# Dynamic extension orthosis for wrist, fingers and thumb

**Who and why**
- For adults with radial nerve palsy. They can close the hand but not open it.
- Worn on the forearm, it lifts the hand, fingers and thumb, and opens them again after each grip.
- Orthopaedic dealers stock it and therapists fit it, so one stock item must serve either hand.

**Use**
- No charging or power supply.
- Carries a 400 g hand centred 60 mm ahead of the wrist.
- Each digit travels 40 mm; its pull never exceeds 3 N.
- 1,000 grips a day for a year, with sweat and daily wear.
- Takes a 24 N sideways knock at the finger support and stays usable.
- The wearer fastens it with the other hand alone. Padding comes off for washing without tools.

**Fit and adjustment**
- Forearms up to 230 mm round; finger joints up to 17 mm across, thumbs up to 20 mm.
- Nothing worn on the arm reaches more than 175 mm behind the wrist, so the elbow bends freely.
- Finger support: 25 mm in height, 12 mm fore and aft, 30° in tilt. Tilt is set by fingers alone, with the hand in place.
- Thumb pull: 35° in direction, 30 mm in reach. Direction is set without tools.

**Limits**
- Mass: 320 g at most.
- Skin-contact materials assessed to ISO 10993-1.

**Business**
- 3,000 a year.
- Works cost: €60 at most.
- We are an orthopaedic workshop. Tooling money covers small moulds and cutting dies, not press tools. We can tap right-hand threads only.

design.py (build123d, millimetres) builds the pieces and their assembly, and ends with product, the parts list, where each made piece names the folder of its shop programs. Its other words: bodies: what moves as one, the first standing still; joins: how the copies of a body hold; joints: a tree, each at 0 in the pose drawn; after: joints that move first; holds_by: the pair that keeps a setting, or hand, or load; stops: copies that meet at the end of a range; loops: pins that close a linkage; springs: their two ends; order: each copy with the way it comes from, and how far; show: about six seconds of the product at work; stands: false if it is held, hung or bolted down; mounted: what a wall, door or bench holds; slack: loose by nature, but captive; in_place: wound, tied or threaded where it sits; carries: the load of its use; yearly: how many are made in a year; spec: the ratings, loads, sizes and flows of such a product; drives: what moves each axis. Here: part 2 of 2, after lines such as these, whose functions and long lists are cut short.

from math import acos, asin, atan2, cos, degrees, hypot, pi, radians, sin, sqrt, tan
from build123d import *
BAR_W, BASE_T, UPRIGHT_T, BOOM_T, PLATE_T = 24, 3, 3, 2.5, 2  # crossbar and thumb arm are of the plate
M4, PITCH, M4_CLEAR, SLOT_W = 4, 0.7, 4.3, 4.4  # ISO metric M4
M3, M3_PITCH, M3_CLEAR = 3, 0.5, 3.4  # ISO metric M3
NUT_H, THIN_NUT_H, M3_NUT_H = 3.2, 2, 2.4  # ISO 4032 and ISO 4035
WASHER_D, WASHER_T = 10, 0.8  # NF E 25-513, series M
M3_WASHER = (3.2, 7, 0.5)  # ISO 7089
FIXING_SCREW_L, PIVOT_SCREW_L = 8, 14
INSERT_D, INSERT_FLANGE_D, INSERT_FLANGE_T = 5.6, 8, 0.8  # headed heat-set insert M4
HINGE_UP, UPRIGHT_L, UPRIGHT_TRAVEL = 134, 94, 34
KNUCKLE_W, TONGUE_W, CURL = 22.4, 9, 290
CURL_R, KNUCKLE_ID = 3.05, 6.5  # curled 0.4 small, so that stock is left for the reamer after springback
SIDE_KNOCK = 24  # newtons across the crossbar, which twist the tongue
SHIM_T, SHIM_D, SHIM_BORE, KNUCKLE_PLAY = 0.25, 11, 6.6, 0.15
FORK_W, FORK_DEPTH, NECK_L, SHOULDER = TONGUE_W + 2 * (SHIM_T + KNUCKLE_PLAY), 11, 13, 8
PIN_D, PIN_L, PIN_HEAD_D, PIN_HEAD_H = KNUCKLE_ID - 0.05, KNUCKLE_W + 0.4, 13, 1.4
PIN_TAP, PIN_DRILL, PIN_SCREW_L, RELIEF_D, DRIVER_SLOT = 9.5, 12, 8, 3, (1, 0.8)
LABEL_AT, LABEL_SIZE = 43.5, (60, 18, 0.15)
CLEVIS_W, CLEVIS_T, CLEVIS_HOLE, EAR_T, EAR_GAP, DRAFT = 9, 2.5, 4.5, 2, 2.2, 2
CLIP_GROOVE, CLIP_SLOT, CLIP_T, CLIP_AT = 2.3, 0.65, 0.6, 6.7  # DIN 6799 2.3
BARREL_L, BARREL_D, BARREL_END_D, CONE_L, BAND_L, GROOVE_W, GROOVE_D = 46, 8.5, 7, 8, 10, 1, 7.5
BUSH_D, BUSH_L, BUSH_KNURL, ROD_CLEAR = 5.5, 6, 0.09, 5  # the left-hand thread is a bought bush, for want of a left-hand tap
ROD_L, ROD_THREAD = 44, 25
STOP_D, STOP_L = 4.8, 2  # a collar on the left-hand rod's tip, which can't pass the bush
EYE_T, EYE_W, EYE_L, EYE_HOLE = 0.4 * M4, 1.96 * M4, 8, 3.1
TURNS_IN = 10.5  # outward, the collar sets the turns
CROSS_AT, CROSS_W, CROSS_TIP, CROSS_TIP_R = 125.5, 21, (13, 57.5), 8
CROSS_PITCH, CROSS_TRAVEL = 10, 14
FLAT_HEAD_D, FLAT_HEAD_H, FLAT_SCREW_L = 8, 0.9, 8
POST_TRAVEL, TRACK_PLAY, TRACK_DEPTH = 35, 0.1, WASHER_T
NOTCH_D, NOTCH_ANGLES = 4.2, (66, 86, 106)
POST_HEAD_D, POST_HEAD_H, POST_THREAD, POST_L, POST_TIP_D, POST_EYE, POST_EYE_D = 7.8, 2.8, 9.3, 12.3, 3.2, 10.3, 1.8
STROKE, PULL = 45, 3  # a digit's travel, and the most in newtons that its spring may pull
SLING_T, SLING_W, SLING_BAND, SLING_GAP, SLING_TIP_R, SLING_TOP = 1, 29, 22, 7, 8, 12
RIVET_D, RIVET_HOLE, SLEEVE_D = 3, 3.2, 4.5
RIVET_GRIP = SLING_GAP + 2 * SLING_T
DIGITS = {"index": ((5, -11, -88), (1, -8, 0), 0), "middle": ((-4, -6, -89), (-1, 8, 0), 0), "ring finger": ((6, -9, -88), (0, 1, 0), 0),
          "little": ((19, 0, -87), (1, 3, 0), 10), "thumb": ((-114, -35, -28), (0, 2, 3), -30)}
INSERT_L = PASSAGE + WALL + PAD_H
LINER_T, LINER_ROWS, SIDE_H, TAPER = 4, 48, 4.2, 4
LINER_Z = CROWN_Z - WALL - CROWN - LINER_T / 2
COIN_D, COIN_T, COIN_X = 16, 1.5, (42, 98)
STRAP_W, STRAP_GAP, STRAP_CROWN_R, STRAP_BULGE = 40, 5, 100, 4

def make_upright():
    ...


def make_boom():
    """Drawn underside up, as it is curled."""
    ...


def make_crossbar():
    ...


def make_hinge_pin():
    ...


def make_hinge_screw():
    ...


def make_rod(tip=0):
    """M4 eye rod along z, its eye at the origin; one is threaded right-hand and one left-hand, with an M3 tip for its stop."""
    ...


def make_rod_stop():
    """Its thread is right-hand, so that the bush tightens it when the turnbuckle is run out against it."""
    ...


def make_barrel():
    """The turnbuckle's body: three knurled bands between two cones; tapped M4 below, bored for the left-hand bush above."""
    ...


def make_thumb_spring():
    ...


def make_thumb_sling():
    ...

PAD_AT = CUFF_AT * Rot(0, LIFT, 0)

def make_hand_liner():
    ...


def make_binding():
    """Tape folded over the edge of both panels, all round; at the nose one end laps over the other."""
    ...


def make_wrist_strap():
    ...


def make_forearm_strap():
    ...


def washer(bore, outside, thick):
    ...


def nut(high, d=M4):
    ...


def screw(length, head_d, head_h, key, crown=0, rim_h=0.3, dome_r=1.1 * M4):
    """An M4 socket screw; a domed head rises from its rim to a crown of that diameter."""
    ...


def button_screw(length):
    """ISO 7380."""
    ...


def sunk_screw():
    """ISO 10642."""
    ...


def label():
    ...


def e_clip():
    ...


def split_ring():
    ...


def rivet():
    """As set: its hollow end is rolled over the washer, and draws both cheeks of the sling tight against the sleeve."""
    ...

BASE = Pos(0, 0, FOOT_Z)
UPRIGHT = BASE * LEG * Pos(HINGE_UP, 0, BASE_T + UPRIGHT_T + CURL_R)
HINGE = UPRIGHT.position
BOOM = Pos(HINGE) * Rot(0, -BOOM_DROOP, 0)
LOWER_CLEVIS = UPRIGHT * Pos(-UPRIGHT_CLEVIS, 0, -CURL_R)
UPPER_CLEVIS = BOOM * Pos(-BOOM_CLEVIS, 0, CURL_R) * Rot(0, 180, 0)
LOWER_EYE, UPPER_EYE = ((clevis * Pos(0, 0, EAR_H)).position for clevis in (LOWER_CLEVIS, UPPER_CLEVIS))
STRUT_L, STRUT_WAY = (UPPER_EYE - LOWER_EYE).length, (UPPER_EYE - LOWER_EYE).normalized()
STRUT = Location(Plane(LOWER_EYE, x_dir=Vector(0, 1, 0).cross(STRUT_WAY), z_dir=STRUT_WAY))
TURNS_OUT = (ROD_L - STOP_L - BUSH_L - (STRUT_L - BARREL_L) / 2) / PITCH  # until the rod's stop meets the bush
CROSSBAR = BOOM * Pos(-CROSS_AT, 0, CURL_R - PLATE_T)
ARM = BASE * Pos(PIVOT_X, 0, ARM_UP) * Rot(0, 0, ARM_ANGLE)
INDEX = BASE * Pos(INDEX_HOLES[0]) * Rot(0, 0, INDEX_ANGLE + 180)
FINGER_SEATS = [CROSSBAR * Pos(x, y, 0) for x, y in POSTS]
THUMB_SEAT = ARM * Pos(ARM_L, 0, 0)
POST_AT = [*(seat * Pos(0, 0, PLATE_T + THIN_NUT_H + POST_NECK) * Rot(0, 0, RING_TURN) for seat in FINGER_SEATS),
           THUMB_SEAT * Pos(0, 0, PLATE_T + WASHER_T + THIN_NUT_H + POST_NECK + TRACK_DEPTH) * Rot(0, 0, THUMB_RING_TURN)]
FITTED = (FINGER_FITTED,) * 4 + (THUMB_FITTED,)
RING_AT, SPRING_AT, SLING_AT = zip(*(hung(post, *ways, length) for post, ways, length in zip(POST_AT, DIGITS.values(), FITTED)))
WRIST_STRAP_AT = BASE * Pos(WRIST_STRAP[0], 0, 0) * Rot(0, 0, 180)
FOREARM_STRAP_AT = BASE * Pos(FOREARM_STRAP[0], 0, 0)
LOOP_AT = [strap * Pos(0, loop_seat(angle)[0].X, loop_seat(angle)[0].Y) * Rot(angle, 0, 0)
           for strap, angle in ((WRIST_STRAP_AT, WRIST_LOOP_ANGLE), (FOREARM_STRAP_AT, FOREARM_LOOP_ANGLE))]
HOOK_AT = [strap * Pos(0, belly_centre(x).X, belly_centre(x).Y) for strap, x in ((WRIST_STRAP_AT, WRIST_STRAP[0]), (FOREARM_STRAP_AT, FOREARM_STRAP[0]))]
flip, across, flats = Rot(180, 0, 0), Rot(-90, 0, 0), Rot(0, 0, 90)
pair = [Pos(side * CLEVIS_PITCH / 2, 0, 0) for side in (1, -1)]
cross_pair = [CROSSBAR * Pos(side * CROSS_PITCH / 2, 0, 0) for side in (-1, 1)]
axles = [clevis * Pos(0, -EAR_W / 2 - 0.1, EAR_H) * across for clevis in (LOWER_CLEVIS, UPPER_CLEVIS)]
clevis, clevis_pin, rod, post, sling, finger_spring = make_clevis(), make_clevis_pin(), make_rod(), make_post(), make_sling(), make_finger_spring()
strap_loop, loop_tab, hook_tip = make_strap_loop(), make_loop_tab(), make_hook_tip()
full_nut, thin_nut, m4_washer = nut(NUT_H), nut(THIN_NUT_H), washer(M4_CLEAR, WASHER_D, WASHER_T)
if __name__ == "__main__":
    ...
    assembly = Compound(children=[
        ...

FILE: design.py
        BASE * PAD_AT * make_hand_liner(),  # Hand liner-1
        BASE * make_binding(),  # Binding-1
        *[BASE * Pos(x, 0, LINER_Z + LINER_T / 2 - 0.2) * extrude(Circle(COIN_D / 2), COIN_T) for x in COIN_X],  # Hook coin
        WRIST_STRAP_AT * make_wrist_strap(),  # Wrist strap-1
        FOREARM_STRAP_AT * make_forearm_strap(),  # Forearm strap-1
        *[at * hook_tip for at in HOOK_AT],  # Hook tip
        *[at * strap_loop for at in LOOP_AT],  # Strap loop
        *[at * loop_tab for at in LOOP_AT],  # Loop tab
        UPRIGHT * make_upright(),  # Upright-1
        BOOM * flip * make_boom(),  # Boom-1
        BOOM * Pos(-LABEL_AT, 0, CURL_R + BOOM_T) * label(),  # Label-1
        BOOM * Pos(0, -PIN_L / 2, 0) * across * make_hinge_pin(),  # Hinge pin-1
        BOOM * Pos(0, PIN_L / 2, 0) * across * flip * make_hinge_screw(),  # Hinge screw-1
        *[BOOM * Pos(0, side * (FORK_W + TONGUE_W) / 4 - SHIM_T / 2, 0) * across * washer(SHIM_BORE, SHIM_D, SHIM_T) for side in (-1, 1)],  # Hinge washer
        *[at * clevis for at in (LOWER_CLEVIS, UPPER_CLEVIS)],  # Clevis
        *[LOWER_CLEVIS * at * Pos(0, 0, -UPRIGHT_T - BASE_T) * flip * button_screw(12) for at in pair],  # Slide screw
        *[UPPER_CLEVIS * at * Pos(0, 0, -BOOM_T) * flip * sunk_screw() for at in pair],  # Clevis screw
        *[UPPER_CLEVIS * at * Pos(0, 0, CLEVIS_T) * washer(*M3_WASHER) for at in pair],  # Clevis washer
        *[UPPER_CLEVIS * at * Pos(0, 0, CLEVIS_T + M3_WASHER[2]) * flats * nut(M3_NUT_H, M3) for at in pair],  # Clevis nut
        *[at * clevis_pin for at in axles],  # Clevis pin
        *[at * Pos(0, 0, CLIP_AT) * e_clip() for at in axles],  # E-clip
        STRUT * rod,  # Right-hand rod-1
        STRUT * Pos(0, 0, STRUT_L / 2) * make_barrel(),  # Turnbuckle body-1
        STRUT * Pos(0, 0, (STRUT_L + BARREL_L) / 2 - BUSH_L) * washer(M4, BUSH_D + BUSH_KNURL, BUSH_L),  # Left-hand bush-1
        STRUT * Pos(0, 0, STRUT_L) * flip * make_rod(STOP_L),  # Left-hand rod-1
        STRUT * Pos(0, 0, STRUT_L - ROD_L) * make_rod_stop(),  # Rod stop-1
        CROSSBAR * make_crossbar(),  # Crossbar-1
        *[at * Pos(0, 0, PLATE_T + BOOM_T) * screw(FLAT_SCREW_L, FLAT_HEAD_D, FLAT_HEAD_H, 2) for at in cross_pair],  # Crossbar screw
        *[at * post for at in POST_AT],  # Post
        *[at * Pos(0, 0, PLATE_T) * thin_nut for at in (*FINGER_SEATS, THUMB_SEAT * Pos(0, 0, WASHER_T))],  # Post nut
        *[LOWER_CLEVIS * at * Pos(0, 0, CLEVIS_T) * flats * full_nut for at in pair],  # Slide nut
        *[at * flip * flats * full_nut for at in cross_pair],  # Crossbar nut
        *[at * flip * thin_nut for at in (*FINGER_SEATS, THUMB_SEAT * Pos(0, 0, TRACK_DEPTH - WASHER_T))],  # Jam nut
        *[THUMB_SEAT * Pos(0, 0, z) * m4_washer for z in (PLATE_T, TRACK_DEPTH - WASHER_T)],  # Post washer
        *[at * split_ring() for at in RING_AT],  # Ring
        *[at * finger_spring for at in SPRING_AT[:4]],  # Finger spring
        SPRING_AT[4] * make_thumb_spring(),  # Thumb spring-1
        *[at * sling for at in SLING_AT[:4]],  # Sling
        SLING_AT[4] * make_thumb_sling(),  # Thumb sling-1
        *[at * Pos(0, -SLING_GAP / 2, 0) * across * washer(RIVET_HOLE, SLEEVE_D, SLING_GAP) for at in SLING_AT],  # Rivet sleeve
        *[at * Pos(0, -RIVET_GRIP / 2, 0) * across * flip * washer(*M3_WASHER) for at in SLING_AT],  # Rivet washer
        *[at * Pos(0, RIVET_GRIP / 2, 0) * across * rivet() for at in SLING_AT],  # Rivet
    ])


def made(folder, material, finish, **more):
    return {"folder": folder, "material": material, "finish": finish, **more}


def bought(name, material, finish, grams, **more):
    return {"bought": name, "material": material, "finish": finish, "grams": grams, **more}


def thread(male, z0, z1, hand=1, d=M4, pitch=PITCH):
    return {"male": male, "d": d, "pitch": hand * pitch, "from": [0, 0, z0], "to": [0, 0, z1]}


def both(piece):
    return [f"{piece}-{n}" for n in (1, 2)]


def four(piece):
    return [f"{piece}-{n}" for n in (1, 2, 3, 4)]


def put(*copies, by=None, travel=40):
    return {"put": list(copies), **({"from": by, "travel": travel} if by else {})}


def boom_angle(turns):
    """How far the boom rises when the turnbuckle is given so many turns."""
    a, b = (UPPER_EYE - HINGE).length, (LOWER_EYE - HINGE).length
    rest, lifted = (degrees(acos((a * a + b * b - c * c) / (2 * a * b))) for c in (STRUT_L, STRUT_L + 2 * PITCH * turns))
    return lifted - rest


def grip(stretch, seconds):
    """The wearer closes the hand against the springs, or lets them open it."""
    return {"move": {f"{digit} pull.slide": stretch for digit in DIGITS}, "seconds": seconds}


def setting(share, seconds):
    """The therapist sets every axis anew, with the thumb arm in its last notch, or back again."""
    axes = {"upright slide": -UPRIGHT_TRAVEL, "turnbuckle": 360 * (TURNS_OUT - 1), "crossbar slide": CROSS_TRAVEL, "thumb swivel": NOTCH_ANGLES[2] - NOTCH_ANGLES[0],
            "thumb slide": -POST_TRAVEL, **{f"{digit} swing": -15 for digit in list(DIGITS)[:4]}}
    return {"move": {name: share * value for name, value in axes.items()}, "seconds": seconds}


def unlock(share):
    """The index pin is turned out of its notch, or back in."""
    return {"move": {"index pin": share * INDEX_OPEN}, "seconds": 0.35}


INDEX_OPEN = 180
BOOM_RANGE = [boom_angle(-TURNS_IN), boom_angle(TURNS_OUT)]
HANGERS = [(n, digit, f"Finger spring-{n}" if n < 5 else "Thumb spring-1") for n, digit in enumerate(DIGITS, 1)]
SLINGS = dict(enumerate([*four("Sling"), "Thumb sling-1"], 1))
STRAPS = ((1, "Wrist strap-1"), (2, "Forearm strap-1"))
ABOVE, ACROSS, BOOM_UP, FRONT = Vector(0, 0, 1), Vector(0, 1, 0), Plane(BOOM).z_dir, Plane(UPRIGHT).z_dir
ALU, ALU_BAR, STAINLESS = "aluminium 5052-H32", "aluminium 6061-T6", "stainless steel 304"
product = {
    "name": "Dynamic finger extension orthosis",
    "yearly": 3000,
    "pieces": {
        "Shell": made("shell", "ABS", "#f2eee4 plastic"),
        "Base bar": made("base_bar", ALU, "aluminium"),
        "Upright": made("upright", ALU, "aluminium"),
        "Boom": made("boom", ALU, "aluminium"),
        "Crossbar": made("crossbar", ALU, "aluminium"),
        "Thumb arm": made("thumb_arm", ALU, "aluminium"),
        "Pivot bush": made("pivot_bush", "brass C360", "nickel"),
        "Arm spacer": made("arm_spacer", "PP", "white plastic"),
        "Index pin": made("index_pin", ALU_BAR, "aluminium"),
        "Hinge pin": made("hinge_pin", ALU_BAR, "aluminium", threads=[thread(False, PIN_L, PIN_L - PIN_TAP)]),
        "Hinge screw": made("hinge_screw", ALU_BAR, "aluminium", threads=[thread(True, PIN_SCREW_L, 2 * PITCH)]),
        "Clevis": made("clevis", "aluminium A380", "aluminium"),
        "Clevis pin": made("clevis_pin", "brass C360", "nickel"),
        "Right-hand rod": made("right_hand_rod", STAINLESS, "stainless steel", threads=[thread(True, ROD_L, ROD_L - ROD_THREAD)]),
        "Left-hand rod": made("left_hand_rod", STAINLESS, "stainless steel",
                              threads=[thread(True, ROD_L - STOP_L, ROD_L - ROD_THREAD, -1), thread(True, ROD_L, ROD_L - STOP_L, d=M3, pitch=M3_PITCH)]),
        "Rod stop": made("rod_stop", "brass C360", "brass", threads=[thread(False, STOP_L, 0, d=M3, pitch=M3_PITCH)]),
        "Turnbuckle body": made("turnbuckle_body", ALU_BAR, "nickel", threads=[thread(False, -BARREL_L / 2, 0)]),
        "Post": made("post", STAINLESS, "stainless steel"),
        "Finger spring": made("finger_spring", STAINLESS, "stainless steel"),
        "Thumb spring": made("thumb_spring", STAINLESS, "stainless steel"),
        "Sling": made("sling", "leather", "#161616 plastic"),
        "Thumb sling": made("thumb_sling", "leather", "#161616 plastic"),
        "Cuff liner": made("cuff_liner", "foam", "black fabric"),
        "Hand liner": made("hand_liner", "foam", "black fabric"),
        "Wrist strap": made("wrist_strap", "fabric", "black fabric"),
        "Forearm strap": made("forearm_strap", "fabric", "black fabric"),
        "Hook tip": made("hook_tip", "fabric", "black fabric"),
        "Strap loop": made("strap_loop", "PA6", "#b4d24a plastic"),
        "Loop tab": made("loop_tab", "PA6", "black plastic"),
        "Binding": {"bought": "polyester binding tape 16 mm", "material": "fabric", "finish": "#a9a9ab fabric", "grams": 3},
        "Hook coin": {"bought": "self-adhesive hook coin 16 mm", "material": "fabric", "finish": "black fabric", "grams": 0.1},
        "Insert": bought("headed heat-set insert M4 x 6, knurled", "brass C360", "brass", 0.9, threads=[thread(False, 0, -INSERT_L - INSERT_FLANGE_T)]),
        "Fixing screw": bought("truss head socket screw M4 x 8, black", STAINLESS, "blackened steel", 1.4, threads=[thread(True, 0, -FIXING_SCREW_L)]),
        "Pivot screw": bought("truss head socket screw M4 x 14, black", STAINLESS, "blackened steel", 1.9, threads=[thread(True, 0, -PIVOT_SCREW_L)]),
        "Wave washer": {"bought": "DIN137 M6", "material": "stainless spring steel 301", "finish": "blackened steel"},
        "O-ring": {"bought": "ORING 3.2x1", "material": "rubber NBR", "finish": "black rubber"},
        "Label": bought("self-adhesive label 60 x 18", "PVC", "white plastic", 0.2),
        "Hinge washer": bought("nylon shim washer 6.6 x 11 x 0.25", "PA6", "white plastic", 0.02),
        "Slide screw": {"bought": "ISO7380 M4x12", "finish": "stainless steel"},
        "Clevis screw": {"bought": "ISO10642 M3x8", "finish": "stainless steel"},
        "Clevis washer": {"bought": "ISO7089 M3", "finish": "stainless steel"},
        "Clevis nut": {"bought": "ISO4032 M3", "finish": "stainless steel"},
        "E-clip": {"bought": "DIN6799 2.3", "finish": "stainless steel"},
        "Left-hand bush": bought("knurled press-in bush M4 left-hand, 5.5 x 6", "brass C360", "nickel", 0.6, threads=[thread(False, BUSH_L, 0, -1)]),
        "Crossbar screw": bought("ultra-low head socket screw M4 x 8", STAINLESS, "stainless steel", 0.9, threads=[thread(True, 0, -FLAT_SCREW_L)]),
        # Thin nuts on the posts: a pair is jammed across the bar, and carries one spring.
        "Post nut": {"bought": "ISO4035 M4", "finish": "stainless steel"},
        "Slide nut": {"bought": "ISO4032 M4", "finish": "stainless steel"},
        "Crossbar nut": {"bought": "ISO4032 M4", "finish": "stainless steel"},
        "Jam nut": {"bought": "ISO4035 M4", "finish": "stainless steel"},
        "Post washer": bought("washer 4.3 x 10 x 0.8, NF E 25-513", STAINLESS, "stainless steel", 0.4),
        "Ring": bought("split ring 15 x 1.4, two turns, spring temper", "stainless spring steel 301", "stainless steel", 0.5),
        "Rivet": bought("semi-tubular rivet 3 x 11, flat head 7.5", ALU, "aluminium", 0.28, set=True),
        "Rivet sleeve": bought("spacer sleeve 3.2 x 4.5 x 7", ALU_BAR, "aluminium", 0.15),
        "Rivet washer": bought("rivet washer 3.2 x 7 x 0.5", ALU, "aluminium", 0.04),
    },
    "bodies": {
        "forearm": ["Shell-1", "Base bar-1"],
        "upright": ["Upright-1", "Clevis-1", *both("Slide screw"), *both("Slide nut"), "Clevis pin-1", "E-clip-1"],
        "boom": ["Boom-1", "Label-1", "Hinge pin-1", "Hinge screw-1", *both("Hinge washer"), "Clevis-2", *both("Clevis nut"), *both("Clevis washer"),
                 *both("Clevis screw"), "Clevis pin-2", "E-clip-2"],
        "lower rod": ["Right-hand rod-1"],
        "turnbuckle body": ["Turnbuckle body-1", "Left-hand bush-1"],
        "upper rod": ["Left-hand rod-1", "Rod stop-1"],
        "crossbar": ["Crossbar-1", *both("Crossbar screw"), *both("Crossbar nut"), *(f"{piece}-{n}" for piece in ("Post", "Post nut", "Jam nut") for n in range(1, 5))],
        "thumb arm": ["Thumb arm-1"],
        "index pin": ["Index pin-1", "O-ring-1"],
        "thumb post": ["Post-5", "Post nut-5", "Jam nut-5", *both("Post washer")],
        **{f"{digit} ring": [f"Ring-{n}", spring] for n, digit, spring in HANGERS},  # the spring stretches from here to the sling
        **{f"{digit} sling": [SLINGS[n], f"Rivet-{n}", f"Rivet sleeve-{n}", f"Rivet washer-{n}"] for n, digit, _ in HANGERS},
    },
    "joins": [
        *[[f"Insert-{n}", "Shell-1", "press"] for n in (1, 2, 3)],
        ["Left-hand bush-1", "Turnbuckle body-1", "press"],
        ["Hinge pin-1", "Boom-1", "press"],
        ["Hinge screw-1", "Hinge pin-1", "glue"],  # threadlocker
        ["Rod stop-1", "Left-hand rod-1", "glue"],  # threadlocker
        ["Label-1", "Boom-1", "glue"],
        ["Cuff liner-1", "Hand liner-1", "sew"], ["Binding-1", "Cuff liner-1", "sew"], ["Binding-1", "Hand liner-1", "sew"],
        # The liner's pile holds on these coins as a strap's pile does on its hook tip
        *[[coin, "Shell-1", "glue"] for coin in both("Hook coin")],
        *[[f"{piece}-{n}", strap, "sew"] for n, strap in STRAPS for piece in ("Loop tab", "Hook tip")],
        *[[f"Loop tab-{n}", f"Strap loop-{n}", "overmould"] for n in (1, 2)],
        *[[f"Rivet-{n}", f"Rivet washer-{n}", "stake"] for n in SLINGS],
    ],
    "joints": [
        {"name": "upright slide", "type": "slide", "on": "forearm", "moves": "upright", "at": LOWER_CLEVIS.position, "axis": Plane(UPRIGHT).x_dir,
         "range": [-UPRIGHT_TRAVEL, 0], "holds_by": ["Slide screw-1", "Base bar-1"]},
        {"name": "boom hinge", "type": "hinge", "on": "upright", "moves": "boom", "at": HINGE, "axis": [0, 1, 0], "range": BOOM_RANGE},
        {"name": "strut pivot", "type": "hinge", "on": "upright", "moves": "lower rod", "at": LOWER_EYE, "axis": [0, 1, 0]},
        # The thread locks itself. Outward, the left-hand rod's stop ends the travel of both rods, as neither can turn in its clevis
        {"name": "turnbuckle", "type": "screw", "on": "lower rod", "moves": "turnbuckle body", "at": LOWER_EYE + STRUT_WAY * STRUT_L / 2, "axis": STRUT_WAY,
         "pitch": PITCH, "range": [-360 * TURNS_IN, 360 * TURNS_OUT]},
        {"name": "left-hand thread", "type": "screw", "on": "turnbuckle body", "moves": "upper rod", "at": LOWER_EYE + STRUT_WAY * STRUT_L / 2, "axis": STRUT_WAY,
         "pitch": -PITCH, "range": [-360 * TURNS_OUT, 360 * TURNS_IN]},
        {"name": "crossbar slide", "type": "slide", "on": "boom", "moves": "crossbar", "at": CROSSBAR.position, "axis": Plane(BOOM).x_dir,
         "range": [0, CROSS_TRAVEL], "holds_by": ["Crossbar screw-1", "Boom-1"]},
        {"name": "index pin", "type": "hinge", "on": "forearm", "moves": "index pin", "at": INDEX.position, "axis": [0, 0, 1], "holds_by": ["O-ring-1", "Base bar-1"]},
        # With the pin open, the arm swings against the wave washer's friction, past the elbow to the notches for a left hand.
        {"name": "thumb swivel", "type": "hinge", "on": "forearm", "moves": "thumb arm", "at": ARM.position, "axis": [0, 0, 1],
         "range": [0, 360 - 2 * NOTCH_ANGLES[0]], "after": {"index pin": INDEX_OPEN}, "holds_by": ["Index pin-1", "Thumb arm-1"]},
        {"name": "thumb slide", "type": "slide", "on": "thumb arm", "moves": "thumb post", "at": THUMB_SEAT.position, "axis": Plane(ARM).x_dir,
         "range": [-POST_TRAVEL, 0], "holds_by": ["Post washer-1", "Thumb arm-1"]},
        *[{"name": f"{digit} swing", "type": "hinge", "on": "thumb post" if digit == "thumb" else "crossbar", "moves": f"{digit} ring",
           "at": (POST_AT[n - 1] * Pos(0, 0, -POST_EYE - 0.1)).position, "axis": Plane(POST_AT[n - 1]).x_dir, "slack": True} for n, digit, _ in HANGERS],
        # A sling has no guide and no stop: it hangs on its spring, and the digit ends its stroke
        *[{"name": f"{digit} pull", "type": "turn-slide", "on": f"{digit} ring", "moves": f"{digit} sling", "at": SLING_AT[n - 1].position,
           "axis": Plane(SPRING_AT[n - 1]).z_dir, "range": [0, STROKE], "holds_by": "load"} for n, digit, _ in HANGERS],
    ],
    # One clevis pin, given at both faces of the rod's flat eye, which keeps the rod from turning
    "loops": [{"between": ["upper rod", "boom"], "at": UPPER_EYE + ACROSS * side * EYE_T / 2, "axis": [0, 1, 0]} for side in (1, -1)],
    "drives": [],  # set by hand and worked by the wearer: no motor, board, cable or supply
    "stops": [
        {"joint": "upright slide", "at": 0, "between": ["Slide screw-1", "Base bar-1"]},
        {"joint": "upright slide", "at": -UPRIGHT_TRAVEL, "between": ["Slide screw-2", "Base bar-1"]},
        {"joint": "crossbar slide", "at": 0, "between": ["Crossbar screw-1", "Boom-1"]},
        {"joint": "crossbar slide", "at": CROSS_TRAVEL, "between": ["Crossbar screw-2", "Boom-1"]},
        {"joint": "thumb slide", "at": 0, "between": ["Post-5", "Thumb arm-1"]},
        {"joint": "thumb slide", "at": -POST_TRAVEL, "between": ["Post washer-2", "Thumb arm-1"]},
        {"joint": "left-hand thread", "at": -360 * TURNS_OUT, "between": ["Rod stop-1", "Left-hand bush-1"]},
    ],
    "springs": [{"copy": spring, "from": [f"{digit} ring", SPRING_AT[n - 1].position],
                 "to": [f"{digit} sling", (SPRING_AT[n - 1] * Pos(0, 0, FITTED[n - 1])).position]} for n, digit, spring in HANGERS],
    "order": [
        put("Shell-1"),
        put(*both("Insert"), "Insert-3", by=-ABOVE),
        put(*both("Hook coin"), by=-ABOVE),
        {"group": "liner", "steps": [put("Cuff liner-1"), put("Hand liner-1", by=Vector(-1, 0, 0)), {"put": ["Binding-1"], "in_place": "wound"}]},  # sewn on
        put("@liner", by=-ABOVE, travel=90),
        *[step for n, strap in STRAPS for step in (
            {"group": f"loop {n}", "steps": [put(f"Strap loop-{n}"), put(f"Loop tab-{n}", by=Plane(LOOP_AT[n - 1]).z_dir)]},  # they leave the mould as one
            {"group": f"strap {n}", "steps": [put(strap), put(f"Hook tip-{n}", by=Vector(1, 0, 0), travel=STRAP_W + 5)]},
            put(f"@loop {n}", by=Plane(LOOP_AT[n - 1]).z_dir),
            {"put": [f"@strap {n}"], "in_place": "wound"})],
        put("Base bar-1", by=ABOVE),
        put(*both("Fixing screw"), by=ABOVE),
        {"group": "index pin", "steps": [put("Index pin-1"), put("O-ring-1", by=-ABOVE)]},
        put("@index pin", by=ABOVE),
        put("Arm spacer-1", by=ABOVE),
        put("Thumb arm-1", by=Plane(INDEX).x_dir, travel=60),
        put("Pivot bush-1", by=ABOVE),
        put("Wave washer-1", by=ABOVE),
        put("Pivot screw-1", by=ABOVE),
        {"group": "outrigger", "steps": [
            put("Boom-1"),
            put("Label-1", *both("Clevis screw"), by=BOOM_UP),
            put("Clevis-2", by=-BOOM_UP),
            put(*both("Clevis washer"), by=-BOOM_UP),
            put(*both("Clevis nut"), by=-BOOM_UP),
            put("Upright-1", by=-Plane(UPRIGHT).x_dir),
            put(*both("Hinge washer"), by=BOOM_UP),
            put("Hinge pin-1", by=-ACROSS),
            put("Hinge screw-1", by=ACROSS)]},
        put("@outrigger", by=FRONT),
        put("Clevis-1", by=FRONT),
        put(*both("Slide nut"), by=FRONT),
        put(*both("Slide screw"), by=-FRONT),
        {"group": "strut", "steps": [
            put("Left-hand rod-1"),
            put("Left-hand bush-1", by=-STRUT_WAY),
            put("Rod stop-1", by=-STRUT_WAY),
            put("Turnbuckle body-1", by=-STRUT_WAY),  # pressed over the bush
            put("Right-hand rod-1", by=-STRUT_WAY)]},
        put("@strut", by=(FRONT - BOOM_UP).normalized()),
        put(*both("Clevis pin"), by=-ACROSS),
        put("E-clip-1", by=-Plane(LOWER_CLEVIS).x_dir),
        put("E-clip-2", by=-Plane(UPPER_CLEVIS).x_dir),
        {"group": "crossbar", "steps": [
            put("Crossbar-1"),
            put(*four("Post nut"), by=BOOM_UP),
            put(*four("Post"), by=BOOM_UP),
            put(*four("Jam nut"), by=-BOOM_UP)]},
        put("@crossbar", by=-BOOM_UP),
        put(*both("Crossbar screw"), by=BOOM_UP),
        put(*both("Crossbar nut"), by=-BOOM_UP),
        put("Post washer-1", by=ABOVE),
        put("Post nut-5", by=ABOVE),
        put("Post-5", by=ABOVE),
        put("Post washer-2", by=-ABOVE),
        put("Jam nut-5", by=-ABOVE),
        *[step for n, digit, spring in HANGERS for step in (
            {"group": digit, "steps": [
                put(spring),
                put(f"Rivet sleeve-{n}", by=Plane(SLING_AT[n - 1]).y_dir),
                put(SLINGS[n], by=Plane(SLING_AT[n - 1]).x_dir),
                put(f"Rivet washer-{n}", by=-Plane(SLING_AT[n - 1]).y_dir),
                put(f"Rivet-{n}", by=Plane(SLING_AT[n - 1]).y_dir)]},
            put(f"@{digit}", by=Plane(SPRING_AT[n - 1]).z_dir),
            {"put": [f"Ring-{n}"], "in_place": "opened"})],
    ],
    "show": [
        grip(40, 0.7),
        grip(0, 0.6),
        unlock(1),
        setting(1, 1.2),
        unlock(0),
        grip(STROKE, 0.7),
        grip(0, 0.6),
        unlock(1),
        setting(0, 1),
        unlock(0),
    ],
    "carries": [{"on": four("Post"), "newtons": 4 * PULL}],
    "stands": False,
    "mounted": ["Shell-1"],  # the wearer's forearm holds it, through liner and straps
    "spec": {
        "grams": 240,
        "size": [350, None, 190],
        "work": [{"drive": "turnbuckle", "by": "finger", "out": "boom hinge", "travel": 25, "newtons": 4 * PULL * CROSS_AT}],
        "loads": [{"on": "Post-5", "newtons": PULL, "way": Plane(SPRING_AT[4]).z_dir},
                  {"on": "Crossbar-1", "newtons": SIDE_KNOCK, "way": ACROSS, "at": CROSSBAR.position}],
    },
}
